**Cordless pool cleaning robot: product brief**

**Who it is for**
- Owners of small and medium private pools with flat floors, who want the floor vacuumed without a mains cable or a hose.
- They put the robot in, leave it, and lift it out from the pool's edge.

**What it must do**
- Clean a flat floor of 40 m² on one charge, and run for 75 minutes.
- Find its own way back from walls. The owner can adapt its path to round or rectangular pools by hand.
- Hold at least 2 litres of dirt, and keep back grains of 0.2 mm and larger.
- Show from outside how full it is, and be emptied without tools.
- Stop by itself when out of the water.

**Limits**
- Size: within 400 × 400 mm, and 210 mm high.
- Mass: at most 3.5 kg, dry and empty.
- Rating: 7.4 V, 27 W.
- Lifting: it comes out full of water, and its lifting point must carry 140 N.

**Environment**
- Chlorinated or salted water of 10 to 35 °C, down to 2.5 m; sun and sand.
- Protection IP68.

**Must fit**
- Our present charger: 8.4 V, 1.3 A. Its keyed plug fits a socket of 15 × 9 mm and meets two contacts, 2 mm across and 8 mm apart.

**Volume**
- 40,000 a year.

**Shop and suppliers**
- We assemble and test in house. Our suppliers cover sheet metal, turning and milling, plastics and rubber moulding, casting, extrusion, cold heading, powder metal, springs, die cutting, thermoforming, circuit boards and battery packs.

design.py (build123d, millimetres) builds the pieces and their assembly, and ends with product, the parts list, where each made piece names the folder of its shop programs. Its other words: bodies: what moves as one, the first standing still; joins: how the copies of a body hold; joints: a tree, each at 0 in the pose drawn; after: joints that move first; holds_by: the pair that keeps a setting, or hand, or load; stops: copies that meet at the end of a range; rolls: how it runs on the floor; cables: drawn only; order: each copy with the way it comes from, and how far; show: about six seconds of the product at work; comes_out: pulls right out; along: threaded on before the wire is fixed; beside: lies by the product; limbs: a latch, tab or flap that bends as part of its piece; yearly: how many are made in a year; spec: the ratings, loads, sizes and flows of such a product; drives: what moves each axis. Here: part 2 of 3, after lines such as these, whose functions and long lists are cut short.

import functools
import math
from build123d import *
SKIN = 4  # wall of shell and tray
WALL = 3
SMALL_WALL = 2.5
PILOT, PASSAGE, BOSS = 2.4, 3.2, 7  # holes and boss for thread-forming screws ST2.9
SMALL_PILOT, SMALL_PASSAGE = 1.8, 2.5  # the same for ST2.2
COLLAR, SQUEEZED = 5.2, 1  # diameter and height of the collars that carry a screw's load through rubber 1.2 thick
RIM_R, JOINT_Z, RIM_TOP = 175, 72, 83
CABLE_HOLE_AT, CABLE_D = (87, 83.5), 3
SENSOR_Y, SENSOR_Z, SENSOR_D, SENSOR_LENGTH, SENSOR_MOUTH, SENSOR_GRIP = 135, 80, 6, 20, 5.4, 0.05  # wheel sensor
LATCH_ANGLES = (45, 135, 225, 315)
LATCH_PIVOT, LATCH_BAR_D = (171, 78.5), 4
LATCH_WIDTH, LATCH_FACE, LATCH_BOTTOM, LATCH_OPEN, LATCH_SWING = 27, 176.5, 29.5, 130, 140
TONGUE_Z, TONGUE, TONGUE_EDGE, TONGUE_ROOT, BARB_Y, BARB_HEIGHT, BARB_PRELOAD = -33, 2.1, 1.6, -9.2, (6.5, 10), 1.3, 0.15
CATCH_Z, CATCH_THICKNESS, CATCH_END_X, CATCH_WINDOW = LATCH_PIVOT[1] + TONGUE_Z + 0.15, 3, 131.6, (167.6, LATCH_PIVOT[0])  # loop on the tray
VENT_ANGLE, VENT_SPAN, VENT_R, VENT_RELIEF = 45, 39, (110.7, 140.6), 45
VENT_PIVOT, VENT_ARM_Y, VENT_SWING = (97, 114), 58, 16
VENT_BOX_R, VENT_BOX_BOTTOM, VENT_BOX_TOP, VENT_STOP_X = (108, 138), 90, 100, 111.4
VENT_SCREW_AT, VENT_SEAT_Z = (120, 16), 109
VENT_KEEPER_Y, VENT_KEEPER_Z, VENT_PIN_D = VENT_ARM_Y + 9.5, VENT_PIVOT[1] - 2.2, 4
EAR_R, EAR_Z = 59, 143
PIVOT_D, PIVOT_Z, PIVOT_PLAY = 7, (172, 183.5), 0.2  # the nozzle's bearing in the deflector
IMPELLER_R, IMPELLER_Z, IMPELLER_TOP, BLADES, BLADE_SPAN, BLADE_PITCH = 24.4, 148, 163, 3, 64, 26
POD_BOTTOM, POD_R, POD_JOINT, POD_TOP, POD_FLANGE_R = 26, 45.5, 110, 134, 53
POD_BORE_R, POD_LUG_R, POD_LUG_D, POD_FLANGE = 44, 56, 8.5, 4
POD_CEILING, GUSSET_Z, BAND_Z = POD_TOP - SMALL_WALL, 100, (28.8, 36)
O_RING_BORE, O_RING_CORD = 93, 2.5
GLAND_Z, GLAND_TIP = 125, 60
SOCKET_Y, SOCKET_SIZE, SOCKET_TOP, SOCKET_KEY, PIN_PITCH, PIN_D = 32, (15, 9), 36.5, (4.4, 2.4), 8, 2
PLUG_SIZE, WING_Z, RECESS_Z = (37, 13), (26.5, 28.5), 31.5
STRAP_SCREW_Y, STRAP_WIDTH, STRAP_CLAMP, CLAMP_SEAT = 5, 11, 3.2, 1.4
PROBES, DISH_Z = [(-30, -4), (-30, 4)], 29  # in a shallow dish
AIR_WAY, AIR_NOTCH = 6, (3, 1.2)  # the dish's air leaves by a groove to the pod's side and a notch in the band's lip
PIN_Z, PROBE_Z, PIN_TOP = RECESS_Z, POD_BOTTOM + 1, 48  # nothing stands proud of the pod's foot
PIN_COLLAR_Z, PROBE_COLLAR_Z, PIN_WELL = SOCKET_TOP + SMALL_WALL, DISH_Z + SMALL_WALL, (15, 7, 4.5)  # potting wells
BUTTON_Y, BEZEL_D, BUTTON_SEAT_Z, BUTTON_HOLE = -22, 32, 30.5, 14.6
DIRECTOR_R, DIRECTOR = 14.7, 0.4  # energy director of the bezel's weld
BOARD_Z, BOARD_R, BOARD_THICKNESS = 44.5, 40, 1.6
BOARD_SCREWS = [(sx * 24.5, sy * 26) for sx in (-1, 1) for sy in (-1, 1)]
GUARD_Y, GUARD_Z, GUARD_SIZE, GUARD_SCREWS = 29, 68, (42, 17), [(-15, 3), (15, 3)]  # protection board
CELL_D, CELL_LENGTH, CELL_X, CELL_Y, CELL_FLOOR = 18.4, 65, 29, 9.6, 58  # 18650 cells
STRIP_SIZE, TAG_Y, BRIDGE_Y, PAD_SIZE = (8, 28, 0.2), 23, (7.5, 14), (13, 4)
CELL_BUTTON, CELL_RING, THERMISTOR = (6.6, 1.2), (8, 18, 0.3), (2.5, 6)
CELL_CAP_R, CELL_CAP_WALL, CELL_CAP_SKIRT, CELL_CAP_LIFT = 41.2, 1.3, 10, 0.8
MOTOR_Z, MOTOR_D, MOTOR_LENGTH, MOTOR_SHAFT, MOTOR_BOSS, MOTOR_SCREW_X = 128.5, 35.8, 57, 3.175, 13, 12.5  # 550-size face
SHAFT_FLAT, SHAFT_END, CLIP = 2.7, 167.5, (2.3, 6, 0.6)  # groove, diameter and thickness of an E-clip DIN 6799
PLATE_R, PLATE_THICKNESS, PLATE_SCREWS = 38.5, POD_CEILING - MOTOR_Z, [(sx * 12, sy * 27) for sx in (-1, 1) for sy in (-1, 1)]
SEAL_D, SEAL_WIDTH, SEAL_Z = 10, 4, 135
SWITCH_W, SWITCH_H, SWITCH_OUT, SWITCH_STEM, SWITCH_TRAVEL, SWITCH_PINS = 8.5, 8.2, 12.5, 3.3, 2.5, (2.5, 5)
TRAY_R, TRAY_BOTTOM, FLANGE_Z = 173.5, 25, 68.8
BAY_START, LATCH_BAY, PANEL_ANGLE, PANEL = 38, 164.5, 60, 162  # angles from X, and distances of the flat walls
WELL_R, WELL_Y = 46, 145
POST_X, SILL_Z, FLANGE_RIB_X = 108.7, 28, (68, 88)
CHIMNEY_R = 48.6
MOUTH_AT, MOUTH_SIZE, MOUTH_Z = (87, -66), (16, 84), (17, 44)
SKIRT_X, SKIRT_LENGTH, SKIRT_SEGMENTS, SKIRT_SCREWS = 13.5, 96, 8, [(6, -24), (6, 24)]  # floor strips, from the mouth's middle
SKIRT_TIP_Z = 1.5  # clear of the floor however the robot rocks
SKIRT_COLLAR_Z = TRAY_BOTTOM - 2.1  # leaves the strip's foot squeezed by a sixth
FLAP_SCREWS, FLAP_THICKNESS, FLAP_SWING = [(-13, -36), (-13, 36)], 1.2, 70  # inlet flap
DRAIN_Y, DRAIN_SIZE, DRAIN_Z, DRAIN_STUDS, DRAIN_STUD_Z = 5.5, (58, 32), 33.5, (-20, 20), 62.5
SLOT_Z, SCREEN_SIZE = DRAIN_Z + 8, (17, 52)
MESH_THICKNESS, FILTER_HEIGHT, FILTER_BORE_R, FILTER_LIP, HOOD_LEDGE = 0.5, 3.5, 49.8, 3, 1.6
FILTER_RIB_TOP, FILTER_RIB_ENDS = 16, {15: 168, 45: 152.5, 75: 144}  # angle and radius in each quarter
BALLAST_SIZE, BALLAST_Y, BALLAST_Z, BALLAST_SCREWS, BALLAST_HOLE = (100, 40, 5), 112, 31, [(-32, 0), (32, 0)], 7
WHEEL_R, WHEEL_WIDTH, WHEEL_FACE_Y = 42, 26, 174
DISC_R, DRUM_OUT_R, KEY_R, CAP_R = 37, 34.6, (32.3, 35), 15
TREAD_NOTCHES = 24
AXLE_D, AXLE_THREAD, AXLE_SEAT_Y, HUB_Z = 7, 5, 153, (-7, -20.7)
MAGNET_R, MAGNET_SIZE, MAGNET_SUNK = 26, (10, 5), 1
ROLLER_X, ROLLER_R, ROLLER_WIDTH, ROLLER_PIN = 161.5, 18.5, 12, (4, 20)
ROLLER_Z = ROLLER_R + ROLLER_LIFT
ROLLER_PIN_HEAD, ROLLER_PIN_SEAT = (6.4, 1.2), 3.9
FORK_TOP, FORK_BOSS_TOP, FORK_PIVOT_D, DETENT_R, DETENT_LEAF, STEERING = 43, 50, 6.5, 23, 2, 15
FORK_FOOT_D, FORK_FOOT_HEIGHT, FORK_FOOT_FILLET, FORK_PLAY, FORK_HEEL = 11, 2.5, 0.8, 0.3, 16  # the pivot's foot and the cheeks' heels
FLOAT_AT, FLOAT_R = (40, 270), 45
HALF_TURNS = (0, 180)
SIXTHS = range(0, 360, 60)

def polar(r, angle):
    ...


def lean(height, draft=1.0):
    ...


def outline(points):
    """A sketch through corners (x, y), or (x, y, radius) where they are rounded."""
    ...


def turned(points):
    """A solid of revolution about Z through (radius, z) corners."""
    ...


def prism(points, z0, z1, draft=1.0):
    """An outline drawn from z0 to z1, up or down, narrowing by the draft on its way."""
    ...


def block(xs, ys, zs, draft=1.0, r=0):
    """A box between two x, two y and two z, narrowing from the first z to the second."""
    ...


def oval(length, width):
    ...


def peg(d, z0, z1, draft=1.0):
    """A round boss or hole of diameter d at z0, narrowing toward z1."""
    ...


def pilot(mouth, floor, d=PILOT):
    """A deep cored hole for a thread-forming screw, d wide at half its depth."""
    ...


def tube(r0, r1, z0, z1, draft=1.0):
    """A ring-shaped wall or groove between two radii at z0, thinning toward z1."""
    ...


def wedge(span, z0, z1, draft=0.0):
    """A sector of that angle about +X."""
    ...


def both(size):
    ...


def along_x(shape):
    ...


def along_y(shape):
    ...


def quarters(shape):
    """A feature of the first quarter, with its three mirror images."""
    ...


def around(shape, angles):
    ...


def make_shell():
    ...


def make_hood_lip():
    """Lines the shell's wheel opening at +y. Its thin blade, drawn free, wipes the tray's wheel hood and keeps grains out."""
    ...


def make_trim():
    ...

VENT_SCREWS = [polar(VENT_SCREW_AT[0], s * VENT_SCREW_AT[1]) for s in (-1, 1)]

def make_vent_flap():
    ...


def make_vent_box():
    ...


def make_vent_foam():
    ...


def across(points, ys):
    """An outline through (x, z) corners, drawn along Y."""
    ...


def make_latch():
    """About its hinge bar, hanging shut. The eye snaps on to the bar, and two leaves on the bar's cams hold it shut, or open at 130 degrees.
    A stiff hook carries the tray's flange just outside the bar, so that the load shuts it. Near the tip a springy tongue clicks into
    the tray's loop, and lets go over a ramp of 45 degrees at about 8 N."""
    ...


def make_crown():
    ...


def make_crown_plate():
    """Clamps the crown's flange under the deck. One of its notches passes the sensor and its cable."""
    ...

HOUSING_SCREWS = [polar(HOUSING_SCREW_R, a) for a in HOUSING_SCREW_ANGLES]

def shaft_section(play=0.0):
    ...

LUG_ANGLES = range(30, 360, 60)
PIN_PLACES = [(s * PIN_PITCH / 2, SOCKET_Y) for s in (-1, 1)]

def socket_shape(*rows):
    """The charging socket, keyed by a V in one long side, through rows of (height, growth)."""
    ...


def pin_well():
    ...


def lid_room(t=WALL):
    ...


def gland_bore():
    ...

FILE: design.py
def gland_well():
    return [block(both(5), (45, far), (GLAND_Z + 4, floor)) for far, floor in ((GLAND_TIP - 2, GLAND_Z - 2.8), (POD_LUG_R - 3.6, POD_JOINT + WALL))]


def make_pod_lid():
    with BuildPart() as lid:
        add(turned([(0, POD_JOINT - 3), (POD_BORE_R - 1, POD_JOINT - 3), (POD_BORE_R - 0.5, POD_JOINT - 1.5), (POD_BORE_R - 0.45, POD_JOINT), (POD_FLANGE_R, POD_JOINT),
                    (POD_FLANGE_R - 0.1, POD_JOINT + WALL), (44.8, POD_JOINT + WALL, 1), (44.4, POD_TOP, 5), (0, POD_TOP)]))
        with PolarLocations(POD_LUG_R, 6, LUG_ANGLES[0]):
            add(peg(POD_LUG_D - 0.6, POD_JOINT, POD_JOINT + 11))
            add(block((-12.5, -2), both(2.4), (POD_JOINT, POD_JOINT + 9)))
        with Locations(*HOUSING_SCREWS):
            add(peg(BOSS + 0.2, POD_TOP - 4, EAR_Z))
            add(pilot(EAR_Z, POD_TOP), mode=Mode.SUBTRACT)
        # well above the lug at +y, in which the sensor's cable is potted
        add(block(both(9.4), (42, GLAND_TIP + 0.3), (POD_JOINT, GLAND_Z + 3.6)))
        add(gland_well(), mode=Mode.SUBTRACT)
        add(lid_room(), mode=Mode.SUBTRACT)
        add(gland_bore(), mode=Mode.SUBTRACT)
        with PolarLocations(POD_LUG_R, 6, LUG_ANGLES[0]):
            add(pilot(POD_JOINT, POD_JOINT + 9.8), mode=Mode.SUBTRACT)
        # housing of two shaft seals, with a socket that centres the motor's boss under them
        seal_top, socket_top = SEAL_Z + 2 * SEAL_WIDTH, SEAL_Z - 1.7
        add(peg(SEAL_D + 6.4, POD_TOP - 1, seal_top + 0.5))
        add(prism(oval(2 * MOTOR_SCREW_X + 12.5, 12.5), POD_TOP - 1, POD_CEILING + 5.5))  # hood over the motor's screws
        add(peg(MOTOR_BOSS + 0.15, POD_CEILING, socket_top, 0.6), mode=Mode.SUBTRACT)
        add(turned([(0, socket_top), (2.2, socket_top), (2.2, SEAL_Z), (SEAL_D / 2 - 0.1, SEAL_Z), (SEAL_D / 2 - 0.02, seal_top), (SEAL_D / 2 + 0.4, seal_top + 0.5), (0, seal_top + 0.5)]), mode=Mode.SUBTRACT)
        with GridLocations(2 * MOTOR_SCREW_X, 0, 2, 1):
            add(peg(8, POD_CEILING, POD_CEILING + 3.3), mode=Mode.SUBTRACT)
        with Locations(*PLATE_SCREWS):  # blind bosses stand outside, so that the plate lies flat on the ceiling
            add(peg(BOSS + 0.2, POD_TOP - 1, POD_CEILING + 9.5))
            add(pilot(POD_CEILING, POD_CEILING + 7.3), mode=Mode.SUBTRACT)
    return lid.part


def make_potting():
    """Epoxy, poured round the cable in its well."""
    with BuildPart() as potting:
        add(gland_well() + [gland_bore()])
        add(block(both(6), (42.5, GLAND_TIP), (POD_JOINT, GLAND_Z + 3.2), 0), mode=Mode.INTERSECT)
        add(Pos(0, 0, GLAND_Z) * along_y(peg(CABLE_D, 40, GLAND_TIP + 1, 0)), mode=Mode.SUBTRACT)
    return potting.part


def make_pin_potting():
    """Epoxy, poured over the collars of two pins in their well: it seals them and takes the push of a plug."""
    with BuildPart() as potting:
        add(pin_well() & block(both(20), both(20), (0, PIN_WELL[2] - 0.5), 0))
        with GridLocations(PIN_PITCH, 0, 2, 1):
            add(peg(PIN_D, 0, PIN_WELL[2], 0) + peg(PIN_COLLAR[0], 0, PIN_COLLAR[1], 0), mode=Mode.SUBTRACT)
    return potting.part


BAND_STRETCH, BAND_LIP_Z = 0.3, 30


def make_pod_band():
    """Soft band behind the bead on the pod's foot, drawn free. Stretched on, its thin lip stands a third of a millimetre over
    the chimney's bore, which it wipes with about a newton, and passes the filter's hub clear."""
    (z0, z1), bore, tip = BAND_Z, POD_R + 0.05 - BAND_STRETCH, CHIMNEY_R + 0.4 - BAND_STRETCH
    with BuildPart() as band:
        add(turned([(bore, z0), (bore + 1.2, z0), (bore + 1.25, BAND_LIP_Z + 2), (tip - 0.55, BAND_LIP_Z - 0.4), (tip, BAND_LIP_Z),
                    (bore + 1.5, BAND_LIP_Z + 3.4), (bore + 1.4, z1), (bore + 0.13, z1)]))
        add(block((AIR_NOTCH[1] - tip, -tip - 1), both(AIR_NOTCH[0]), (z1, z0)), mode=Mode.SUBTRACT)
    return band.part


def make_bezel():
    """Drawn as moulded: its energy director melts away in the ultrasonic weld, until the faces meet and the boot is squeezed."""
    with BuildPart() as bezel:
        add(turned([(7.6, POD_BOTTOM + 0.3), (BEZEL_D / 2 - 0.1, POD_BOTTOM + 0.3, 0.8), (BEZEL_D / 2, BUTTON_SEAT_Z), (13.4, BUTTON_SEAT_Z), (13.3, BUTTON_SEAT_Z - 1.6), (7.6, BUTTON_SEAT_Z - 1.6)]))
        add(turned([(DIRECTOR_R - DIRECTOR, BUTTON_SEAT_Z), (DIRECTOR_R + DIRECTOR, BUTTON_SEAT_Z), (DIRECTOR_R, BUTTON_SEAT_Z + DIRECTOR)]))
    return bezel.part


def make_boot():
    """Button: a translucent dome with a stem, through which the status lamps shine, and a flange 2 thick that the bezel squeezes to 1.6."""
    z0, z1, stem = BUTTON_SEAT_Z - 1.8, BUTTON_SEAT_Z + 0.2, BOARD_Z - SWITCH_OUT - 0.2
    with BuildPart() as boot:
        add(turned([(0, POD_BOTTOM + 0.1), (6.8, POD_BOTTOM + 0.5, 1.8), (7.2, z0), (12, z0), (12, z1), (5.8, z1), (5.5, POD_BOTTOM + 1.9, 0.6), (2.4, POD_BOTTOM + 1.7), (2.2, stem), (0, stem)]))
    return boot.part


def make_port_plug():
    """Plug for the charging socket, with finger wings that stand clear of the scoop's floor, and a straight strap."""
    bead = RECESS_Z + 2.5
    with BuildPart() as plug:
        add(Pos(0, SOCKET_Y) * prism(oval(*PLUG_SIZE), *WING_Z[::-1], 0))
        add(Pos(0, SOCKET_Y) * block(both(SOCKET_SIZE[0] + 1.5), both(SOCKET_SIZE[1] + 1.5), (WING_Z[1], RECESS_Z), r=1.5))
        add(block(both(STRAP_WIDTH), (STRAP_SCREW_Y - 6, SOCKET_Y), (RECESS_Z, RECESS_Z - 1.2), 0, r=1))
        # only the bead grips: it comes out with about 10 N
        add(socket_shape((RECESS_Z, -0.1), (bead - 1, -0.15), (bead, 0.2), (bead + 1, -0.15), (SOCKET_TOP - 0.4, -0.2)))
        with Locations(*PIN_PLACES):
            add(peg(PIN_D + 0.2, PIN_Z - 0.4, SOCKET_TOP, 0), mode=Mode.SUBTRACT)
        add(Pos(0, STRAP_SCREW_Y) * peg(COLLAR + 0.2, POD_BOTTOM, RECESS_Z, 0), mode=Mode.SUBTRACT)
    return plug.part


def make_strap_clamp():
    with BuildPart() as clamp:
        with BuildSketch():
            RectangleRounded(STRAP_WIDTH + 1, 14, 1)
        extrude(amount=STRAP_CLAMP)
        add(block(both(2.6), (6, 11), (STRAP_CLAMP / 2, STRAP_CLAMP - 0.3), r=1) + block(both(2.6), (6, 11), (STRAP_CLAMP / 2, 0.6), r=1))  # tab round which the strap bends
        add(peg(COLLAR, STRAP_CLAMP, STRAP_CLAMP + SQUEEZED))
        add(peg(6.2, 0, CLAMP_SEAT), mode=Mode.SUBTRACT)  # sinks the screw's head
        add(peg(PASSAGE, 0, STRAP_CLAMP + SQUEEZED, 0), mode=Mode.SUBTRACT)
    return clamp.part


PIN_COLLAR = (3.6, 1.2)


def make_contact_pin(tip, collar):
    """Charging pin or water probe, whose tip and collar stand at those heights: set through the pod's floor up to its collar, potted in epoxy, and soldered into the board."""
    r, z, length, (d, h) = PIN_D / 2, collar - tip, PIN_TOP - tip, PIN_COLLAR
    with BuildPart() as pin:
        add(turned([(0, 0), (r - 0.3, 0), (r, 0.3), (r, z), (d / 2, z, 0.2), (d / 2, z + h, 0.2), (r, z + h), (r, length - 0.3), (r - 0.3, length), (0, length)]))
    return pin.part


def make_cradle():
    """Holds the cells round the motor, carries the protection board, and clamps the control board under its legs."""
    under, foot = CELL_FLOOR - 2, BOARD_Z + BOARD_THICKNESS
    pocket = (2 * CELL_Y + CELL_D + 0.5, CELL_D + 0.5)
    with BuildPart() as cradle:
        with BuildSketch(Plane.XY.offset(under)):
            Circle(42.4)
            Circle(MOTOR_D / 2 + 0.4, mode=Mode.SUBTRACT)
            with Locations((0, -30)):
                Rectangle(35, 36, mode=Mode.SUBTRACT)  # ways for the fingers to the plugs, and for the leads
            with Locations((0, 21)):
                RectangleRounded(31, 14, 2, mode=Mode.SUBTRACT)
        extrude(amount=2)
        for side in (-1, 1):
            with Locations(Pos(side * CELL_X, 0) * Rot(0, 0, 90)):
                add(prism(oval(pocket[0] + 3.4, pocket[1] + 3.4), CELL_FLOOR, CELL_FLOOR + 20, 0.6))
                add(prism(oval(pocket[0] + 0.2, pocket[1] + 0.2), CELL_FLOOR + 20, CELL_FLOOR, 0.6), mode=Mode.SUBTRACT)
        add(block(both(2 * CELL_X), (BRIDGE_Y[0] - 0.7, BRIDGE_Y[1] + 0.7), (CELL_FLOOR + 20, CELL_FLOOR), 0.6), mode=Mode.SUBTRACT)  # way for the cell bridge
        with Locations(*BOARD_SCREWS):
            add(peg(10, under, foot))
            add(peg(6.8, CELL_FLOOR, foot + 2), mode=Mode.SUBTRACT)
            add(peg(PASSAGE, foot, foot + 2, 0), mode=Mode.SUBTRACT)
        with Locations(*[(x, GUARD_Y + y) for x, y in GUARD_SCREWS]):
            add(peg(5.2, CELL_FLOOR, GUARD_Z))
            add(pilot(GUARD_Z, CELL_FLOOR + 0.5, SMALL_PILOT), mode=Mode.SUBTRACT)
    return cradle.part


def make_cell_strip():
    """Joins the tops of two cells. Its lead is soldered to the tag, outside the cap's skirt."""
    x, y, tag, end = STRIP_SIZE[0] / 2, STRIP_SIZE[1] / 2, 2.5, TAG_Y + 2.5
    with BuildPart() as strip:
        with BuildSketch():
            add(outline([(-x, -y, 1), (x, -y, 1), (x, y, 0.5), (tag, y, 0.5), (tag, end, 2), (-tag, end, 2), (-tag, y, 0.5), (-x, y, 0.5)]))
            with Locations((0, TAG_Y)):
                Circle(WIRE_HOLE / 2, mode=Mode.SUBTRACT)
        extrude(amount=STRIP_SIZE[2])
    return strip.part


def make_cell_bridge():
    """Joins the feet of all four cells, and so puts the two pairs in series. It passes beside the motor's terminals."""
    inner, outer, end, (near, far) = CELL_X - STRIP_SIZE[0] / 2, CELL_X + STRIP_SIZE[0] / 2, -STRIP_SIZE[1] / 2, BRIDGE_Y
    half = [(inner, near, 1), (inner, end, 1), (outer, end, 1), (outer, far, 1)]
    with BuildPart() as bridge:
        with BuildSketch():
            add(outline(half + [(-x, y, r) for x, y, r in half[::-1]]))
            with Locations(TAP_AT):
                Circle(0.5, mode=Mode.SUBTRACT)
        extrude(amount=STRIP_SIZE[2])
    return bridge.part


def make_cell_cap():
    """Insulates the top of one pair of cells and its strip from the motor and its plate, and keeps the pair upright between the motor and the lid's wall.
    Its pips stand on z = 0."""
    pocket, wall, roof = (2 * CELL_Y + CELL_D + 0.3, CELL_D + 0.3), CELL_CAP_WALL, CELL_CAP_LIFT
    inner, end = CELL_X - pocket[1] / 2 - wall, TAG_Y + 6
    with BuildPart() as cap:
        add(block((inner, 50), (-end, end), (roof, roof + wall), 30))  # bevelled, to lead the motor and the lid in
        add(peg(2 * CELL_CAP_R, roof, roof + wall, 30), mode=Mode.INTERSECT)
        with Locations(Pos(CELL_X, 0) * Rot(0, 0, 90)):
            add(prism(oval(pocket[0] + 2 * wall - 0.1, pocket[1] + 2 * wall - 0.1), roof, -CELL_CAP_SKIRT, 0.6))
            add(prism(oval(pocket[0] + 0.2, pocket[1] + 0.2), -CELL_CAP_SKIRT, roof, 0.6), mode=Mode.SUBTRACT)
            add(block(both(2 * end), both(6), (-CELL_CAP_SKIRT, roof), 0.6), mode=Mode.SUBTRACT)  # way for the strip's tag
        with Locations((CELL_X, 0)):
            with GridLocations(4, 2 * CELL_Y, 2, 2):
                add(peg(2, roof, 0))
    return cap.part


def make_cell_pad():
    """The motor plate squeezes it by a quarter."""
    with BuildPart() as pad:
        Cylinder(PAD_SIZE[0] / 2, PAD_SIZE[1], align=(Align.CENTER, Align.CENTER, Align.MIN))
    return pad.part


PLATE_HOLES = [(0, 0, MOTOR_BOSS + 0.2), *[(s * MOTOR_SCREW_X, 0, 3.4) for s in (-1, 1)], *[(x, y, PASSAGE) for x, y in PLATE_SCREWS]]  # 550-size motor face


def make_motor_plate():
    """Carries the motor, and lies flat on the lid's ceiling, under the water that the pump draws in; a film of heat-sink paste between them isn't drawn.
    Of the motor's 8 W of loss, over half leaves this way (about 5 K/W), which keeps the cells within 16 K of the pool."""
    with BuildPart() as plate:
        with BuildSketch():
            Circle(PLATE_R)
            for x, y, d in PLATE_HOLES:
                with Locations((x, y)):
                    Circle(d / 2, mode=Mode.SUBTRACT)
        extrude(amount=PLATE_THICKNESS)
    return plate.part


BOARD_PIN_HOLE, SWITCH_HOLE, WIRE_HOLE = PIN_D + 0.2, 0.9, 1.6
PLUG_Y = -31.3  # all three sockets differ, and stand in a row in the open end of the pack
PLUGS = {"J1": (-11, PLUG_Y, 3.96, 10), "J2": (3, PLUG_Y, 3.96, 10), "J3": (12.6, PLUG_Y, 2, 6)}  # x and y of pole 1, pitch, height
GUARD_PADS = {"B+": (-18, -5.5), "P+": (-13.5, -5.5), "BM": (-9.8, -6), "TH": (-6.5, -6), "P-": (-2.5, -5.5), "B-": (18, -5.5)}
TAP_AT = (GUARD_PADS["BM"][0], sum(BRIDGE_Y) / 2)  # where the lead to the pack's middle leaves the bridge


def make_control_board():
    with BuildPart() as board:
        with BuildSketch():
            Circle(BOARD_R)
            with Locations(*BOARD_SCREWS):
                Circle(PASSAGE / 2, mode=Mode.SUBTRACT)
            with Locations(*PIN_PLACES, *PROBES):
                Circle(BOARD_PIN_HOLE / 2, mode=Mode.SUBTRACT)
            with Locations((0, BUTTON_Y)):
                with GridLocations(*SWITCH_PINS, 3, 2):
                    Circle(SWITCH_HOLE / 2, mode=Mode.SUBTRACT)
        extrude(amount=BOARD_THICKNESS)
    return board.part


GUARD_OUTLINE = [(-GUARD_SIZE[0] / 2, -GUARD_SIZE[1] / 2), (GUARD_SIZE[0] / 2, -GUARD_SIZE[1] / 2), (GUARD_SIZE[0] / 2, 6), (18, GUARD_SIZE[1] / 2), (-18, GUARD_SIZE[1] / 2), (-GUARD_SIZE[0] / 2, 6)]


def make_protection_board():
    with BuildPart() as board:
        with BuildSketch():
            add(outline(GUARD_OUTLINE))
            with Locations(*GUARD_SCREWS):
                Circle(SMALL_PASSAGE / 2, mode=Mode.SUBTRACT)
            with Locations(*[GUARD_PADS[name] for name in ("B+", "B-", "P+", "P-")]):
                Circle(WIRE_HOLE / 2, mode=Mode.SUBTRACT)
        extrude(amount=BOARD_THICKNESS)
    return board.part


# ---------------------------------------------------------------- tray


def crossing(a, b):
    """Where two lines meet, each given as (angle of its normal, distance from the centre)."""
    (ax, ay), (bx, by) = polar(1, a[0]), polar(1, b[0])
    det = ax * by - ay * bx
    return (a[1] * by - b[1] * ay) / det, (ax * b[1] - bx * a[1]) / det


def bay_outline(t=0.0):
    """The recess of the side wall for a latch and a drain, grown by t."""
    lines = [(PANEL_ANGLE, 330), (1, WELL_R + SKIN + 2.8 - t), (PANEL_ANGLE, PANEL - t), (LATCH_ANGLES[0], LATCH_BAY - t), (BAY_START - 90, t)]
    return [crossing(a, b) for a, b in zip(lines, lines[1:] + lines[:1])]


def wheel_well(t=0.0):
    spread = lean(WHEEL_R - 15)
    with BuildPart() as well:
        for y in (130, 230):
            r = WELL_R + t + lean(y - TRAY_R, 0.6)
            with BuildSketch(Plane.XZ.offset(-y)):
                with BuildLine():
                    ThreePointArc((r, WHEEL_R), (0, WHEEL_R + r), (-r, WHEEL_R))
                    Polyline((-r, WHEEL_R), (-r - spread, 15), (r + spread, 15), (r, WHEEL_R))
                make_face()
        loft(ruled=True)
        add(block((-80, 80), (WELL_Y - 0.7 - t, 260), (15, 100), 0.6), mode=Mode.INTERSECT)
    return well.part


def roller_pocket(t=0.0):
    return block((ROLLER_X - 28.5 - t, 210), both(31 + 2 * t), (15, FORK_TOP + t), 1.5, r=4 + t)


def above_flange():
    return turned([(0, FLANGE_Z - 5.8), (260, FLANGE_Z + 2.9), (260, 120), (0, 120)])


def tray_wall(t=0.0, corner=0.0):
    foot = TRAY_R - t - lean(JOINT_Z - TRAY_BOTTOM - t, 1.5)
    return turned([(0, TRAY_BOTTOM + t), (foot, TRAY_BOTTOM + t, corner), (TRAY_R - t, JOINT_Z), (0, JOINT_Z)])


@functools.cache
def tray_room(t=SKIN):
    """The room for the dirt, t inside the tray's skin."""
    with BuildPart() as room:
        add(tray_wall(t, 7 - t))
        add(quarters(prism(bay_outline(t + 0.4), TRAY_BOTTOM, JOINT_Z + 1, 0.7)), mode=Mode.SUBTRACT)
        add(around(wheel_well(t), HALF_TURNS) + around(roller_pocket(t), HALF_TURNS), mode=Mode.SUBTRACT)
    return room.part


def catch_window():
    return block((CATCH_WINDOW[0] - 0.05, CATCH_WINDOW[1]), both(2 * BARB_Y[1] + 1.2), (CATCH_Z, CATCH_Z + CATCH_THICKNESS + 0.5))


def catch_loop():
    """The shelf, in the first quarter, whose window takes a latch's barb and whose edge stops the latch. Its ends run along Y, as the mould's slide does."""
    edge, top = LATCH_FACE - SMALL_WALL, CATCH_Z + CATCH_THICKNESS
    shelf = Rot(0, 0, LATCH_ANGLES[0]) * across([(LATCH_BAY - 1, CATCH_Z), (edge, CATCH_Z), (edge, top - 0.3), (LATCH_BAY - 1, top)], (-30, 13))
    return shelf & prism([(POST_X, 90), (CATCH_END_X, 90), (CATCH_END_X - 0.6, 150), (POST_X, 150)], CATCH_Z, top, 0)


def under_catch():
    """The latch's bay beneath that shelf, drafted for the mould's cavity."""
    lines = [(90, 150), (180, -POST_X - 1.5), (LATCH_ANGLES[0], LATCH_BAY - 0.35), (0, CATCH_END_X - 2)]
    return prism([crossing(a, b) for a, b in zip(lines, lines[1:] + lines[:1])], TRAY_BOTTOM - 1, CATCH_Z, 0.6)


def drain_holes():
    """Slots, and holes for the flap's studs, in the first quarter. They run along Y, as the mould's slide does."""
    slot, hole = along_y(block(both(2.2), both(11), (3, -7))), along_y(prism(oval(4.9, 3.3), 3, -8, 0.6))
    on_panel = lambda depth, y, z: Pos((DRAINS[0] * Pos(-depth, y, z)).position)
    return [on_panel(0, 5.5 * k - 22, SLOT_Z) * slot for k in range(9)] + [on_panel(SKIN / 2, y, DRAIN_STUD_Z) * Pos(0, 2.5) * hole for y in DRAIN_STUDS]


def axle_bore():
    return peg(AXLE_THREAD + 0.4, AXLE_SEAT_Y, WELL_Y - 6, 0.55)


def chimney_bore():
    return turned([(0, TRAY_BOTTOM), (CHIMNEY_R, TRAY_BOTTOM), (CHIMNEY_R + 0.6, JOINT_Z - 1.5), (FILTER_BORE_R + 0.1, JOINT_Z), (0, JOINT_Z)])


def fork_pivot_side(base, end, play=0.0, blend=0.0):
    """The (radius, z) corners from the top of a fork's foot, over a cone of 45 degrees, to the end of its pivot."""
    foot, neck = (FORK_FOOT_D + play) / 2 - lean(FORK_FOOT_HEIGHT), (FORK_PIVOT_D + play) / 2
    shoulder = base + FORK_FOOT_HEIGHT + play
    root = shoulder + foot - neck
    return [(foot, shoulder), (neck, root, blend), (neck - lean(end - root), end), (0, end)]


def fork_bore():
    mouth = (FORK_FOOT_D + FORK_PLAY) / 2
    return turned([(0, FORK_TOP), (mouth + FORK_FOOT_FILLET, FORK_TOP), (mouth, FORK_TOP + FORK_FOOT_FILLET), *fork_pivot_side(FORK_TOP, FORK_BOSS_TOP, FORK_PLAY)])


def mouth_bore():
    return block(both(MOUTH_SIZE[0] + 0.6), both(MOUTH_SIZE[1] + 0.6), MOUTH_Z, 0.6, r=2.5)


MOUTHS = [Rot(0, 0, a) * Pos(*MOUTH_AT) for a in HALF_TURNS]
SKIRTS = [mouth * Rot(0, 0, a) * Pos(SKIRT_X, 0) for mouth in MOUTHS for a in HALF_TURNS]
DRAINS = [Rot(0, 0, h + s * PANEL_ANGLE) * Pos(PANEL, s * DRAIN_Y) for h in HALF_TURNS for s in (1, -1)]
FORKS = [Rot(0, 0, a) * Pos(ROLLER_X, 0) for a in HALF_TURNS]
BALLASTS = [Pos(0, s * BALLAST_Y) for s in (-1, 1)]
BALLAST_TOP = BALLAST_Z + BALLAST_SIZE[2]


def make_tray():
    floor, (mouth_x, mouth_y) = TRAY_BOTTOM + SKIN, MOUTH_SIZE
    bay = prism(bay_outline(), TRAY_BOTTOM - 1, JOINT_Z, 0) - above_flange()
    # the sill and post that frame each drain
    sill = turned([(150, SILL_Z - 0.7), (180, SILL_Z + 0.2), (180, SILL_Z + 3.4), (150, SILL_Z + 4.3)])
    back = [(POST_X + 1.6, 118), (POST_X + 1.2, 140)]
    sill &= prism(back + [(POST_X, 185), (40, 185), (40, 118)], 20, 40, 0)
    post = prism(back + [(POST_X - 1.2, 140), (POST_X - 1.6, 118)], SILL_Z + 2, JOINT_Z, 0)
    ribs = [prism([(x + 1.3, 130), (x + 0.9, 165), (x - 0.9, 165), (x - 1.3, 130)], DRAIN_Z + DRAIN_SIZE[1] + 0.5, JOINT_Z, 0) for x in FLANGE_RIB_X]
    frame = (sill + post + ribs) & tray_wall() & bay
    # inside the shell the wheel's hood is thinner, which leaves a ledge for the filter
    hood = (wheel_well(SKIN) - peg(2 * (RIM_R - SKIN + 0.3), 100, JOINT_Z, 1) + wheel_well(SKIN - HOOD_LEDGE)) & peg(2 * TRAY_R, JOINT_Z, 100, 1.5)
    with BuildPart() as tray:
        add(tray_wall(0, 7))
        add(quarters(bay), mode=Mode.SUBTRACT)
        add(quarters(frame) + around(hood, HALF_TURNS))
        add(tray_room(), mode=Mode.SUBTRACT)
        add(around(wheel_well(), HALF_TURNS) + around(roller_pocket(), HALF_TURNS), mode=Mode.SUBTRACT)
        # lips that centre the shell, and loops into which the latches click
        add(quarters(tube(RIM_R - SKIN - 3, RIM_R - SKIN - 0.4, JOINT_Z, JOINT_Z + 2.8, 5) & Rot(0, 0, 62.5) * wedge(20, JOINT_Z, 80)))
        add(quarters(under_catch()), mode=Mode.SUBTRACT)
        add(quarters(catch_loop()))
        add(around(catch_window(), LATCH_ANGLES), mode=Mode.SUBTRACT)
        # seats of the ballast
        with Locations(*BALLASTS):
            with Locations(*BALLAST_SCREWS):
                add(block(both(2.4), both(BALLAST_SIZE[1] - 2), (floor, BALLAST_Z)))
                add(peg(BALLAST_HOLE - 0.25, floor, BALLAST_TOP - 0.05))
                add(pilot(BALLAST_TOP - 0.05, TRAY_BOTTOM + 1.7), mode=Mode.SUBTRACT)
        # chimney in which the pod stands
        add(turned([(0, floor), (CHIMNEY_R + 4, floor), (CHIMNEY_R + 3.4, JOINT_Z), (0, JOINT_Z)]))
        add(chimney_bore(), mode=Mode.SUBTRACT)
        # axle bosses
        for turn in HALF_TURNS:
            with Locations(Rot(0, 0, turn) * Pos(0, 0, WHEEL_R)):
                add(along_y(peg(12.4, WELL_Y - 1, AXLE_SEAT_Y - 1)))
                add(along_y(axle_bore()), mode=Mode.SUBTRACT)
        # suction mouths, with bosses for their flaps and floor strips
        with Locations(*MOUTHS):
            add(block(both(mouth_x + 6), both(mouth_y + 6), (floor, MOUTH_Z[1]), r=5))
            add(block(both(mouth_x + 5.6), both(mouth_y + 5.6), (TRAY_BOTTOM, MOUTH_Z[0]), r=5))
            add(mouth_bore(), mode=Mode.SUBTRACT)
            with Locations(*FLAP_SCREWS):
                add(peg(BOSS, floor, MOUTH_Z[1]))
                add(pilot(MOUTH_Z[1], floor + 0.5), mode=Mode.SUBTRACT)
        with Locations(*SKIRTS):
            with Locations(*SKIRT_SCREWS):
                add(peg(BOSS + 0.3, floor, TRAY_BOTTOM + 10.5))
                add(peg(COLLAR, TRAY_BOTTOM, SKIRT_COLLAR_Z))
                add(pilot(SKIRT_COLLAR_Z, TRAY_BOTTOM + 8), mode=Mode.SUBTRACT)
        # drain slots, and holes for the studs of the drain flaps
        add([copy for hole in drain_holes() for copy in quarters(hole)], mode=Mode.SUBTRACT)
        # pivots of the forks, in bosses that join the wall; the one at +x has three detents, the other one
        boss, wall = FORK_FOOT_D / 2 + SMALL_WALL, TRAY_R - SKIN / 2 - ROLLER_X
        for fork, settings in zip(FORKS, ((-STEERING, 0, STEERING), (0,))):
            with Locations(fork):
                add(prism([(-boss, -boss, boss - 1), (wall, -boss), (wall, boss), (-boss, boss, boss - 1)], FORK_TOP + 2, FORK_BOSS_TOP))
                add(fork_bore(), mode=Mode.SUBTRACT)
                add(around(Pos(-DETENT_R, 0) * turned([(0, FORK_TOP), (1.7, FORK_TOP), (0.7, FORK_TOP + 1), (0, FORK_TOP + 1)]), settings), mode=Mode.SUBTRACT)
                for side, limit in ((1, min(settings)), (-1, max(settings))):
                    add(Rot(0, 0, limit) * Pos(-5.5, side * (ROLLER_PIN[1] / 2 + 1.8)) * peg(3, FORK_TOP + 0.5, FORK_TOP - 2.9, 0))  # stops
    return tray.part


def make_ballast():
    """Brings the centre of gravity under that of buoyancy, so that the robot settles on its wheels."""
    with BuildPart() as ballast:
        with BuildSketch():
            RectangleRounded(*BALLAST_SIZE[:2], 5)
            with Locations(*BALLAST_SCREWS):
                Circle(BALLAST_HOLE / 2, mode=Mode.SUBTRACT)
        extrude(amount=BALLAST_SIZE[2])
    return ballast.part

def filter_outline(inset=0.0):
    """Follows the tray's inner edge and the ledges round its wheel hoods, and laps them by a millimetre or more."""
    lap = SKIN - 1.3 + inset
    hood_x = math.sqrt((WELL_R + SKIN - HOOD_LEDGE) ** 2 - (JOINT_Z - WHEEL_R) ** 2) + 0.4
    with BuildSketch() as sketch:
        Circle(TRAY_R - lap - 0.3)
        add(quarters(outline(bay_outline(lap))), mode=Mode.SUBTRACT)
        with Locations(*[(0, s * (WELL_Y - SKIN + HOOD_LEDGE - 0.4 - inset + 30)) for s in (-1, 1)]):
            Rectangle(2 * (WELL_R + SKIN + inset if inset else hood_x), 60, mode=Mode.SUBTRACT)
        Circle(FILTER_BORE_R + inset, mode=Mode.SUBTRACT)
    return sketch.sketch


MESH_INSET = 4


def make_filter_mesh():
    with BuildPart() as mesh:
        extrude(filter_outline(MESH_INSET), MESH_THICKNESS)
    return mesh.part


def make_filter_frame():
    """Moulded on to the mesh: a rim, a hub, a middle ring and twelve spokes. The shell's ribs hold the rim down and the pod's gussets the hub;
    lips inside the tray's wall and round the chimney centre it and close the seats against sand."""
    hub_top, chimney = GUSSET_Z - 0.3 - JOINT_Z, CHIMNEY_R + 3.55
    with BuildPart() as frame:
        with BuildSketch() as openings:
            add(filter_outline(MESH_INSET + 4))
            with PolarLocations(0, 6, 15, 180):
                Rectangle(2 * TRAY_R, 6, mode=Mode.SUBTRACT)
            add(Face(Wire.make_circle(109), [Wire.make_circle(103)]), mode=Mode.SUBTRACT)
        extrude(filter_outline(), FILTER_HEIGHT)
        extrude(openings.sketch, FILTER_HEIGHT, mode=Mode.SUBTRACT)
        with BuildSketch() as lip:
            add(filter_outline(1.5))
            add(filter_outline(3.5), mode=Mode.SUBTRACT)
            Circle(60, mode=Mode.SUBTRACT)
        extrude(lip.sketch, FILTER_LIP, dir=(0, 0, -1))
        add(tube(chimney, chimney + 1.5, 0, -FILTER_LIP))
        for angle, end in FILTER_RIB_ENDS.items():  # ribs, by which it is lifted out
            side = [(0, FILTER_HEIGHT), (end, FILTER_HEIGHT), (end - 0.1, FILTER_HEIGHT + 4), (end - 18, FILTER_RIB_TOP), (0, FILTER_RIB_TOP)]
            add(quarters(Rot(0, 0, angle) * (block((FILTER_BORE_R + 2, end + 1), both(2.8), (FILTER_HEIGHT, FILTER_RIB_TOP), 0.6) & across(side, (-2, 2)))))
        add(tube(104.6, 107.4, FILTER_HEIGHT, FILTER_RIB_TOP, 0.6))
        add(turned([(FILTER_BORE_R, FILTER_HEIGHT), (FILTER_BORE_R + 3.1, FILTER_HEIGHT), (FILTER_BORE_R + 2.8, hub_top), (FILTER_BORE_R + 1.2, hub_top), (FILTER_BORE_R + 0.25, hub_top - 2.5)]))
        add(make_filter_mesh(), mode=Mode.SUBTRACT)
    return frame.part


FLAP_OUTLINE = [(-19, -45, 3), (11, -45, 3), (11, 45, 3), (-19, 45, 3)]


def make_inlet_flap():
    with BuildPart() as flap:
        with BuildSketch():
            add(outline(FLAP_OUTLINE))
            with Locations(*FLAP_SCREWS):
                Circle(COLLAR / 2 + 0.1, mode=Mode.SUBTRACT)
        extrude(amount=FLAP_THICKNESS)
    return flap.part


def make_flap_bar():
    with BuildPart() as bar:
        with BuildSketch():
            with Locations((FLAP_SCREWS[0][0], 0)):
                RectangleRounded(8, 90, 3)
        extrude(amount=SMALL_WALL)
        with Locations(*FLAP_SCREWS):
            add(peg(COLLAR, 0, -SQUEEZED))
            add(peg(PASSAGE, -SQUEEZED, SMALL_WALL, 0), mode=Mode.SUBTRACT)
    return bar.part


def make_floor_strip():
    """A slit blade that sweeps the floor beside a mouth, on a screwed foot."""
    foot = TRAY_BOTTOM - SMALL_WALL
    with BuildPart() as strip:
        add(block((-1.1, 10.5), both(SKIRT_LENGTH), (TRAY_BOTTOM, foot), 0))
        add(block((-1.1, 1.1), both(SKIRT_LENGTH), (foot, SKIRT_TIP_Z), 1.3))
        with GridLocations(0, SKIRT_LENGTH / SKIRT_SEGMENTS, 1, SKIRT_SEGMENTS - 1):
            add(block((-3, 3), both(1.5), (0, foot - 4), 0.6), mode=Mode.SUBTRACT)
        with Locations(*SKIRT_SCREWS):
            add(peg(COLLAR + 0.2, foot, TRAY_BOTTOM, 0), mode=Mode.SUBTRACT)
    return strip.part


def make_drain_flap():
    """Lies on the outside of the slots: suction shuts it, and the water's weight opens it in the air."""
    (width, height), wall = DRAIN_SIZE, SKIN
    with BuildPart() as flap:
        add(along_x(block((-DRAIN_Z - height, -DRAIN_Z), both(width), (0, 1.2), 0, r=1.5)))
        add(along_x(block((-DRAIN_Z - height, -DRAIN_Z - height + 6), both(width), (0, 2.8), 0, r=1.5)))
        with Locations(*[(0, y, DRAIN_STUD_Z) for y in DRAIN_STUDS]):
            add(along_x(turned([(0, 0), (1.5, 0), (1.5, -wall), (2.1, -wall), (2.1, -wall - 0.5), (1, -wall - 2.5), (0, -wall - 2.5)])))
    return flap.part


def make_drain_screen():
    """Keeps the dirt in the tray while the water runs out of the slots."""
    with BuildPart() as screen:
        with BuildSketch():
            RectangleRounded(*SCREEN_SIZE, 2)
        extrude(amount=MESH_THICKNESS)
    return screen.part


# ---------------------------------------------------------------- wheels and rollers

KEY_ANGLES = [(k + 0.5) * 45 for k in range(8)]  # clear of the magnets' seats


def tyre_keys():
    """Holes through which the tyre runs into the groove on the disc's face."""
    return around(Pos(sum(KEY_R) / 2, 0) * peg(2.5, -1, -5.5, 0.8), KEY_ANGLES)


def cap_slots():
    return around(block((10.4, 13.2), both(9), (HUB_Z[0] + 0.5, HUB_Z[0] - 3.5), 0), HALF_TURNS)


@functools.cache
def make_wheel_disc():
    """The outer face lies on z = 0."""
    (top, end), back, bore = HUB_Z, 1 - WHEEL_WIDTH, AXLE_D / 2 + 0.12
    with BuildPart() as disc:
        add(turned([(CAP_R + 0.25, 0), (DISC_R, 0), (DISC_R, -WALL), (DRUM_OUT_R, -WALL), (DRUM_OUT_R - 0.25, back), (31.7, back), (31.3, -WALL), (CAP_R + 2.8, -WALL), (CAP_R + 2.6, top - SMALL_WALL),
                    (bore + 2.9, top - SMALL_WALL), (bore + 2.7, end), (bore + 0.5, end), (bore + 0.1, end + 0.4), (bore - 0.03, top), (CAP_R + 0.1, top)]))
        add(around(block((5.5, 32), both(1.8), (-WALL + 0.5, end + 2), 0.6) - peg(2 * CAP_R + 3, 0, top - 1, 0), range(30, 360, 60)))
        add(tube(*KEY_R, 0, -1.2), mode=Mode.SUBTRACT)
        add(tyre_keys() + cap_slots(), mode=Mode.SUBTRACT)
        with PolarLocations(MAGNET_R, 2):  # seats of the magnets that the sensor counts, deep enough to pot them over against rust
            add(peg(MAGNET_SIZE[0] + 3.8, -WALL + 0.5, back, 0.6))
            add(peg(MAGNET_SIZE[0] - 1.5, back, -WALL - 0.5, 0.6), mode=Mode.SUBTRACT)
            add(peg(MAGNET_SIZE[0] + 0.25, back, back + MAGNET_SUNK + MAGNET_SIZE[1], 0.55), mode=Mode.SUBTRACT)
    return disc.part


def make_magnet_potting():
    """Epoxy, poured over a magnet up to its seat's mouth."""
    with BuildPart() as potting:
        add(peg(MAGNET_SIZE[0] + 0.25, 0, MAGNET_SUNK, 0.55))
    return potting.part


def make_tyre():
    edge, back = WHEEL_R - 2, 1 - WHEEL_WIDTH
    with BuildPart() as tyre:
        with BuildSketch(Plane.XZ):
            with BuildLine():
                ThreePointArc((edge, 0), (WHEEL_R, back / 2), (edge, back))
                Polyline((edge, back), (DRUM_OUT_R - 0.25, back), (DRUM_OUT_R, -WALL), (DISC_R, -WALL), (DISC_R, 0), (edge, 0))
            make_face()
        revolve(axis=Axis.Z)
        for rim, reach, stagger in ((0, -8.5, 0), (back, back + 8.5, 0.5)):
            notch = block((edge + 0.4, WHEEL_R + 2), both(4.6), (rim, reach))
            add(around(notch, [(k + stagger) * 360 / TREAD_NOTCHES for k in range(TREAD_NOTCHES)]), mode=Mode.SUBTRACT)
        add(tube(*KEY_R, 0, -1.2))
        add(tyre_keys())
    return tyre.part


CAP_CATCH_Z = HUB_Z[0] - SMALL_WALL - 0.5


def make_wheel_cap():
    """Its barbs let go over ramps of 45 degrees when a blade prises it out."""
    catch = CAP_CATCH_Z
    leg = [(11.6, -1), (13.1, -1), (13.1, catch + 0.55), (13.65, catch), (13.65, catch - 0.3), (12.7, catch - 2.1), (11.85, catch - 2.1)]
    with BuildPart() as cap:
        add(turned([(0, 0), (10.6, 0), (11, -0.4), (11.4, 0), (CAP_R - 0.1, 0, 0.5), (CAP_R, -2), (0, -2)]))
        add(around(along_y(prism([(x, -z) for x, z in leg], -5, 5, 0)) & block((8, 16), both(8), (0, -14), 0.6), HALF_TURNS))
        add(around(block(both(8), (11.8, 13.6), (-1, HUB_Z[0])), HALF_TURNS))  # feet
    return cap.part


AXLE_PITCH, AXLE_PLAIN = 0.8, 6
AXLE_HEAD, AXLE_JOURNAL, AXLE_TAIL, AXLE_SOCKET = (11, 3.5), WHEEL_FACE_Y + HUB_Z[0] + 0.3 - AXLE_SEAT_Y, 21, (4, 2.5)


def make_axle():
    """A shoulder bolt, with the shoulder on z = 0 and the thread below."""
    r, tail, (head_d, head_h) = AXLE_D / 2, AXLE_THREAD / 2, AXLE_HEAD
    top = AXLE_JOURNAL + head_h
    with BuildPart() as axle:
        add(turned([(0, -AXLE_TAIL), (tail - 0.5, -AXLE_TAIL), (tail, 0.5 - AXLE_TAIL), (tail, 0), (r, 0), (r, AXLE_JOURNAL), (head_d / 2, AXLE_JOURNAL), (head_d / 2, top, 0.6), (0, top)]))
        with BuildSketch(Plane.XY.offset(top)):
            RegularPolygon(AXLE_SOCKET[0] / 2, 6, major_radius=False)
        extrude(amount=-AXLE_SOCKET[1], mode=Mode.SUBTRACT)
    return axle.part


def make_roller():
    half, bore = ROLLER_WIDTH / 2, ROLLER_PIN[0] / 2 + 0.12
    side = [(bore, half), (bore + 2.3, half), (bore + 2.45, 1.2), (ROLLER_R - 3.6, 1.2), (ROLLER_R - 3.45, half - 0.5), (ROLLER_R - 0.3, half - 0.5, 2.4)]
    with BuildPart() as roller:
        add(turned(side + [(ROLLER_R, 0)] + [(r, -z, *round_) for r, z, *round_ in side[::-1]]))
        for z in (-half + 2, half - 2):
            add(around(block((4, ROLLER_R - 3), both(1.6), (0, z)), SIXTHS))
    return roller.part


def make_roller_pin():
    """Knurled under its head, where it is pressed into the fork."""
    (d, length), (head_d, head_h) = ROLLER_PIN, ROLLER_PIN_HEAD
    with BuildPart() as pin:
        add(turned([(0, 0), (d / 2 - 0.3, 0), (d / 2, 0.5), (d / 2, length), (head_d / 2, length), (head_d / 2, length + head_h, 0.4), (0, length + head_h)]))
    return pin.part


def fork_pilot(grow=0.0):
    return pilot(FORK_BOSS_TOP + 0.1, FORK_TOP - 0.03 - WALL, PILOT + grow)


def make_fork():
    """About its upright pivot. The springy tail clicks into the tray's dimples. The roller meets the pool's wall first: the cheeks' heels
    then bear on the pocket's roof, and the pivot's wide foot on its bore."""
    top, gap, outside = FORK_TOP - 0.03, ROLLER_WIDTH / 2 + 0.3, ROLLER_PIN[1] / 2
    heel = [(-5.4, -TRAY_BOTTOM), (lean(WALL) - FORK_HEEL, WALL - top), (-FORK_HEEL, -top)]
    cheek = [(7.5, -top), (4.3, 4.6 - ROLLER_Z, 3.9), (-4.3, 4.6 - ROLLER_Z, 3.9), *heel]
    foot = [(0, top - 1), (FORK_FOOT_D / 2 + 1, top - 1), (FORK_FOOT_D / 2 + 1, top), (FORK_FOOT_D / 2, top, FORK_FOOT_FILLET)]
    with BuildPart() as fork:
        add(block((-7.5, 7.5), (-outside, outside), (top, top - WALL), 0))
        for side in (-1, 1):
            add(along_y(prism(cheek, side * (gap - 0.5), side * (outside + 1), 0)) & block((-FORK_HEEL - 1, 9), (side * gap, side * (outside + 0.3)), (top, 10), 0.6))
        add(Pos(0, 0, ROLLER_Z) * along_y(peg(ROLLER_PIN_SEAT, -12, 12, 0)), mode=Mode.SUBTRACT)
        add(block((-DETENT_R - 3, 0), (-3, 3), (top, top - DETENT_LEAF), 0, r=2))
        add(Pos(-DETENT_R, 0) * turned([(0, top), (1.5, top), (0.8, top + 0.7), (0, top + 0.7)]))
        add(turned(foot + fork_pivot_side(top, FORK_BOSS_TOP + 0.1, blend=1.5)))
        add(fork_pilot(), mode=Mode.SUBTRACT)
    return fork.part


def make_float_ring():
    """The rope's ring, hollow underneath, with an eye for the knot."""
    section = lambda r, w, h: [(r - w, 0), (r - w + 0.2, h, w - 0.6), (r + w - 0.2, h, w - 0.6), (r + w, 0)]
    with BuildPart() as ring:
        add(turned(section(FLOAT_R, 5.5, 9)))
        add(Pos(0, 13.5 - FLOAT_R) * turned(section(8.5, 2, 4)))
        add(turned(section(FLOAT_R, 2.2, 5.7)), mode=Mode.SUBTRACT)
    return ring.part


# ---------------------------------------------------------------- bought parts


def make_screw(d, length, head_d, head_h):
    """Pan head with a cross recess; the bearing face lies on z = 0."""
    with BuildPart() as screw:
        add(turned([(0, -length), (d / 4, -length), (d / 2, d / 2 - length), (d / 2, 0), (head_d / 2, 0), (head_d / 2, head_h, head_h / 2), (0, head_h)]))
        with Locations((0, 0, head_h), Location((0, 0, head_h), (0, 0, 90))):
            Box(d, d / 4, head_h, mode=Mode.SUBTRACT)
    return screw.part


def make_washer(bore, d, thickness):
    with BuildPart() as washer:
        add(tube(bore / 2, d / 2, 0, thickness, 0))
    return washer.part


def make_e_clip(groove, d, thickness):
    with BuildPart() as clip:
        add(make_washer(groove, d, thickness))
        add(block((0, d), both(groove - 0.15), (0, thickness), 0), mode=Mode.SUBTRACT)
    return clip.part


def make_lock_nut(d, flats, height, overall):
    with BuildPart() as nut:
        with BuildSketch():
            RegularPolygon(flats / 2, 6, major_radius=False)
        extrude(amount=height)
        add(peg(flats - 0.4, height, overall, 15))
        add(peg(d, 0, overall, 0), mode=Mode.SUBTRACT)
    return nut.part


def make_rod(d, length):
    with BuildPart() as rod:
        Cylinder(d / 2, length, align=(Align.CENTER, Align.CENTER, Align.MIN))
        chamfer(rod.edges().filter_by(GeomType.CIRCLE), 0.2)
    return rod.part


def make_cell():
    r, shoulder = CELL_BUTTON[0] / 2, CELL_LENGTH - CELL_BUTTON[1]
    with BuildPart() as cell:
        add(turned([(0, 0), (CELL_D / 2, 0, 0.5), (CELL_D / 2, shoulder, 0.5), (r, shoulder), (r, CELL_LENGTH), (0, CELL_LENGTH)]))
    return cell.part


def make_o_ring():
    with BuildPart() as ring:
        Torus((O_RING_BORE + O_RING_CORD) / 2, O_RING_CORD / 2)
    return ring.part


def make_shaft_seal():
    lip, r = MOTOR_SHAFT / 2, SEAL_D / 2
    with BuildPart() as seal:
        add(turned([(lip + 0.5, 0), (r, 0), (r, SEAL_WIDTH), (r - 1, SEAL_WIDTH), (r - 1, 1), (lip + 1.2, 1), (lip + 1.2, 3.4), (lip + 0.4, 3.4), (lip, 2.9), (lip, 2.5)]))
    return seal.part


def make_motor():
    """The can's front lies on z = 0."""
    r, end = MOTOR_D / 2, -MOTOR_LENGTH
    with BuildPart() as motor:
        add(turned([(0, end - 3), (MOTOR_BOSS / 2, end - 3), (MOTOR_BOSS / 2, end), (r - 0.5, end), (r - 0.5, end + 7), (r, end + 7), (r, 0, 0.9), (MOTOR_BOSS / 2, 0), (MOTOR_BOSS / 2, 4.5), (0, 4.5)]))
        add(peg(MOTOR_SHAFT + 0.04, -20.1, 5, 0), mode=Mode.SUBTRACT)
        with Locations((-MOTOR_SCREW_X, 0), (MOTOR_SCREW_X, 0)):
            add(peg(3, 0, -3.5, 0), mode=Mode.SUBTRACT)
            add(block(both(0.5), both(3.6), (end, end - 6), 0))  # terminals
        with Locations((0, r, -12), (0, -r, -12)):
            Box(12, 4, 12, mode=Mode.SUBTRACT)  # cooling windows
    return motor.part


def make_motor_shaft():
    """Long shaft with a clip's groove, a flat for the propeller, and an M3 end."""
    with BuildPart() as shaft:
        add(peg(MOTOR_SHAFT, -20, IMPELLER_Z - MOTOR_Z, 0))
        add(prism(shaft_section(), IMPELLER_Z - MOTOR_Z, SHAFT_END - MOTOR_Z, 0))
        add(tube(1.5, 3, IMPELLER_TOP - MOTOR_Z - 1.5, SHAFT_END - MOTOR_Z, 0), mode=Mode.SUBTRACT)
        add(tube(CLIP[0] / 2, 3, IMPELLER_Z - MOTOR_Z - CLIP[2], IMPELLER_Z - MOTOR_Z + 0.05, 0), mode=Mode.SUBTRACT)
    return shaft.part


def make_switch_body():
    with BuildPart() as body:
        add(block(both(SWITCH_W), both(SWITCH_W), (0, SWITCH_H), 0))
        add(block(both(SWITCH_STEM + 0.2), both(SWITCH_STEM + 0.2), (SWITCH_H - 1, SWITCH_H), 0), mode=Mode.SUBTRACT)
        add(block(both(SWITCH_STEM + 1.2), both(SWITCH_STEM + 1.2), (SWITCH_H - 0.7, SWITCH_H - 1.8 - SWITCH_TRAVEL), 0), mode=Mode.SUBTRACT)
        with GridLocations(*SWITCH_PINS, 3, 2):
            add(block(both(0.6), both(0.3), (0, -3.5), 0))
    return body.part


def make_switch_stem():
    with BuildPart() as stem:
        add(block(both(SWITCH_STEM + 1), both(SWITCH_STEM + 1), (SWITCH_H - 1.75, SWITCH_H - 0.75), 0))
        add(block(both(SWITCH_STEM), both(SWITCH_STEM), (SWITCH_H - 1, SWITCH_OUT), 0))
    return stem.part


# ---------------------------------------------------------------- assembly

UPWARD = Rot(180, 0, 0)
WHEELS = [Rot(0, 0, a) * Pos(0, -WHEEL_FACE_Y, WHEEL_R) * Rot(90, 0, 0) for a in HALF_TURNS]
ROLLERS = [fork * Pos(0, 0, ROLLER_Z) * Rot(90, 0, 0) for fork in FORKS]
VENT = Rot(0, 0, VENT_ANGLE)
SWITCH = Pos(0, BUTTON_Y, BOARD_Z) * UPWARD
CELL_Z = CELL_FLOOR + STRIP_SIZE[2]
CELL_TOP = CELL_Z + CELL_LENGTH
STRIP_TOP = CELL_TOP + STRIP_SIZE[2]
CELL_PLACES = [(sx * CELL_X, sy * CELL_Y) for sx in (-1, 1) for sy in (-1, 1)]
CELLS = [Pos(x, y, CELL_Z) if x < 0 else Pos(x, y, CELL_TOP) * UPWARD for x, y in CELL_PLACES]
THERMISTOR_AT = (math.sqrt(((CELL_D + THERMISTOR[0]) / 2) ** 2 - CELL_Y**2) - CELL_X, 0, 95)  # in the groove between two cells, on the motor's side
NUT_Y = WELL_Y - SKIN - 0.47
KEEPER = (3.2, 9, 0.8)
KEEPERS = [*[VENT * Pos(VENT_PIVOT[0], s * VENT_KEEPER_Y, VENT_KEEPER_Z) * UPWARD for s in (-1, 1)], *[fork * Pos(0, 0, FORK_BOSS_TOP + 0.1) for fork in FORKS],
           Pos(0, 0, PIVOT_Z[0] - PIVOT_PLAY) * UPWARD]  # vent flap, forks and nozzle
BALLAST_KEEPERS = [b * Pos(x, y, BALLAST_TOP) for b in BALLASTS for x, y in BALLAST_SCREWS]
STRIP_SCREWS = [s * Pos(x, y, SKIRT_COLLAR_Z) * UPWARD for s in SKIRTS for x, y in SKIRT_SCREWS]
SCREENS = [d * Pos(-SKIN - 0.2, -2.3 * s, SLOT_Z) * Rot(0, 0.7 - 90, 0) for d, s in zip(DRAINS, (1, -1, 1, -1))]  # on the panels' drafted inside
MOTOR_SCREWS = [Pos(s * MOTOR_SCREW_X, 0, MOTOR_Z + PLATE_THICKNESS) for s in (-1, 1)]
SPRING_WASHER, AXLE_WASHER = (3.2, 7, 0.5), (5.3, 10, 1)
CLAMP_Z = RECESS_Z - SQUEEZED - STRAP_CLAMP

if __name__ == "__main__":
    screw, long_screw = (make_screw(2.9, length, 5.5, 2.4) for length in (9.5, 13))
    small_screw, board_screw = (make_screw(2.2, length, 4.2, 1.8) for length in (9.5, 6.5))
    motor_screw, axle_nut = make_screw(3, 6, 5.6, 2.4), make_lock_nut(5, 8, 4.7, 6.2)
    keeper, axle_washer, spring_washer = (make_washer(*size) for size in (KEEPER, AXLE_WASHER, SPRING_WASHER))
    pin, probe = make_contact_pin(PIN_Z, PIN_COLLAR_Z), make_contact_pin(PROBE_Z, PROBE_COLLAR_Z)
    trim, latch, cell, strip, pad, seal = make_trim(), make_latch(), make_cell(), make_cell_strip(), make_cell_pad(), make_shaft_seal()
    inlet_flap, flap_bar, floor_strip, drain_flap, screen = make_inlet_flap(), make_flap_bar(), make_floor_strip(), make_drain_flap(), make_drain_screen()
    disc, tyre, cap, axle, magnet = make_wheel_disc(), make_tyre(), make_wheel_cap(), make_axle(), make_rod(*MAGNET_SIZE)
    fork, roller, roller_pin = make_fork(), make_roller(), make_roller_pin()
    ballast, cell_cap, cell_ring, pin_potting, magnet_potting = make_ballast(), make_cell_cap(), make_washer(*CELL_RING), make_pin_potting(), make_magnet_potting()
    assembly = Compound(children=[
        Pos() * make_tray(),  # Tray-1
        *[m * Pos(0, 0, MOUTH_Z[1]) * inlet_flap for m in MOUTHS],  # Inlet flap
        *[m * Pos(0, 0, MOUTH_Z[1] + SQUEEZED) * flap_bar for m in MOUTHS],  # Flap bar
        *[m * Pos(x, y, MOUTH_Z[1] + SQUEEZED + SMALL_WALL) * long_screw for m in MOUTHS for x, y in FLAP_SCREWS],  # Flap screw
        *[s * floor_strip for s in SKIRTS],  # Floor strip
        *[s * keeper for s in STRIP_SCREWS],  # Strip washer
        *[s * Pos(0, 0, KEEPER[2]) * screw for s in STRIP_SCREWS],  # Strip screw
        *[b * Pos(0, 0, BALLAST_Z) * ballast for b in BALLASTS],  # Ballast
        *[k * keeper for k in BALLAST_KEEPERS],  # Ballast washer
        *[k * Pos(0, 0, KEEPER[2]) * screw for k in BALLAST_KEEPERS],  # Ballast screw
        *[s * screen for s in SCREENS],  # Drain screen
        *[d * drain_flap for d in DRAINS],  # Drain flap
        *[w * disc for w in WHEELS],  # Wheel disc
        *[w * tyre for w in WHEELS],  # Tyre
        *[w * cap for w in WHEELS],  # Wheel cap
        *[w * Pos(s * MAGNET_R, 0, 1 - WHEEL_WIDTH + MAGNET_SUNK) * magnet for w in WHEELS for s in (-1, 1)],  # Wheel magnet
        *[w * Pos(s * MAGNET_R, 0, 1 - WHEEL_WIDTH) * magnet_potting for w in WHEELS for s in (-1, 1)],  # Magnet potting
        *[w * Pos(0, 0, AXLE_SEAT_Y - WHEEL_FACE_Y) * axle for w in WHEELS],  # Axle
        *[w * Pos(0, 0, y - AXLE_WASHER[2] - WHEEL_FACE_Y) * axle_washer for y in (AXLE_SEAT_Y, NUT_Y) for w in WHEELS],  # Axle washer
        *[w * Pos(0, 0, NUT_Y - AXLE_WASHER[2] - WHEEL_FACE_Y) * UPWARD * axle_nut for w in WHEELS],  # Axle nut
        *[f * fork for f in FORKS],  # Fork
        *[r * roller for r in ROLLERS],  # Roller
        *[r * Pos(0, 0, -ROLLER_PIN[1] / 2) * roller_pin for r in ROLLERS],  # Roller pin
        *[k * keeper for k in KEEPERS],  # Keeper washer
        *[k * Pos(0, 0, KEEPER[2]) * screw for k in KEEPERS],  # Keeper screw
        Pos(0, 0, JOINT_Z) * make_filter_frame(),  # Filter frame-1
        Pos(0, 0, JOINT_Z) * make_filter_mesh(),  # Filter mesh-1
        Pos() * make_shell(),  # Shell-1
        *around(make_hood_lip(), HALF_TURNS[::-1]),  # Hood lip
        *around(trim, range(0, 360, 90)),  # Trim
        *around(Pos(LATCH_PIVOT[0], 0, LATCH_PIVOT[1]) * latch, LATCH_ANGLES),  # Latch
        VENT * make_vent_flap(),  # Vent flap-1
        VENT * make_vent_box(),  # Vent box-1
        VENT * Pos(0, 0, VENT_BOX_BOTTOM + 2) * make_vent_foam(),  # Vent foam-1
        *[VENT * Pos(x, y, VENT_SEAT_Z - 2) * UPWARD * screw for x, y in VENT_SCREWS],  # Vent screw
        Pos(0, SENSOR_Y, SENSOR_Z) * make_rod(SENSOR_D, SENSOR_LENGTH),  # Wheel sensor-1
        Pos() * make_crown(),  # Crown-1
        Pos() * make_crown_plate(),  # Crown plate-1
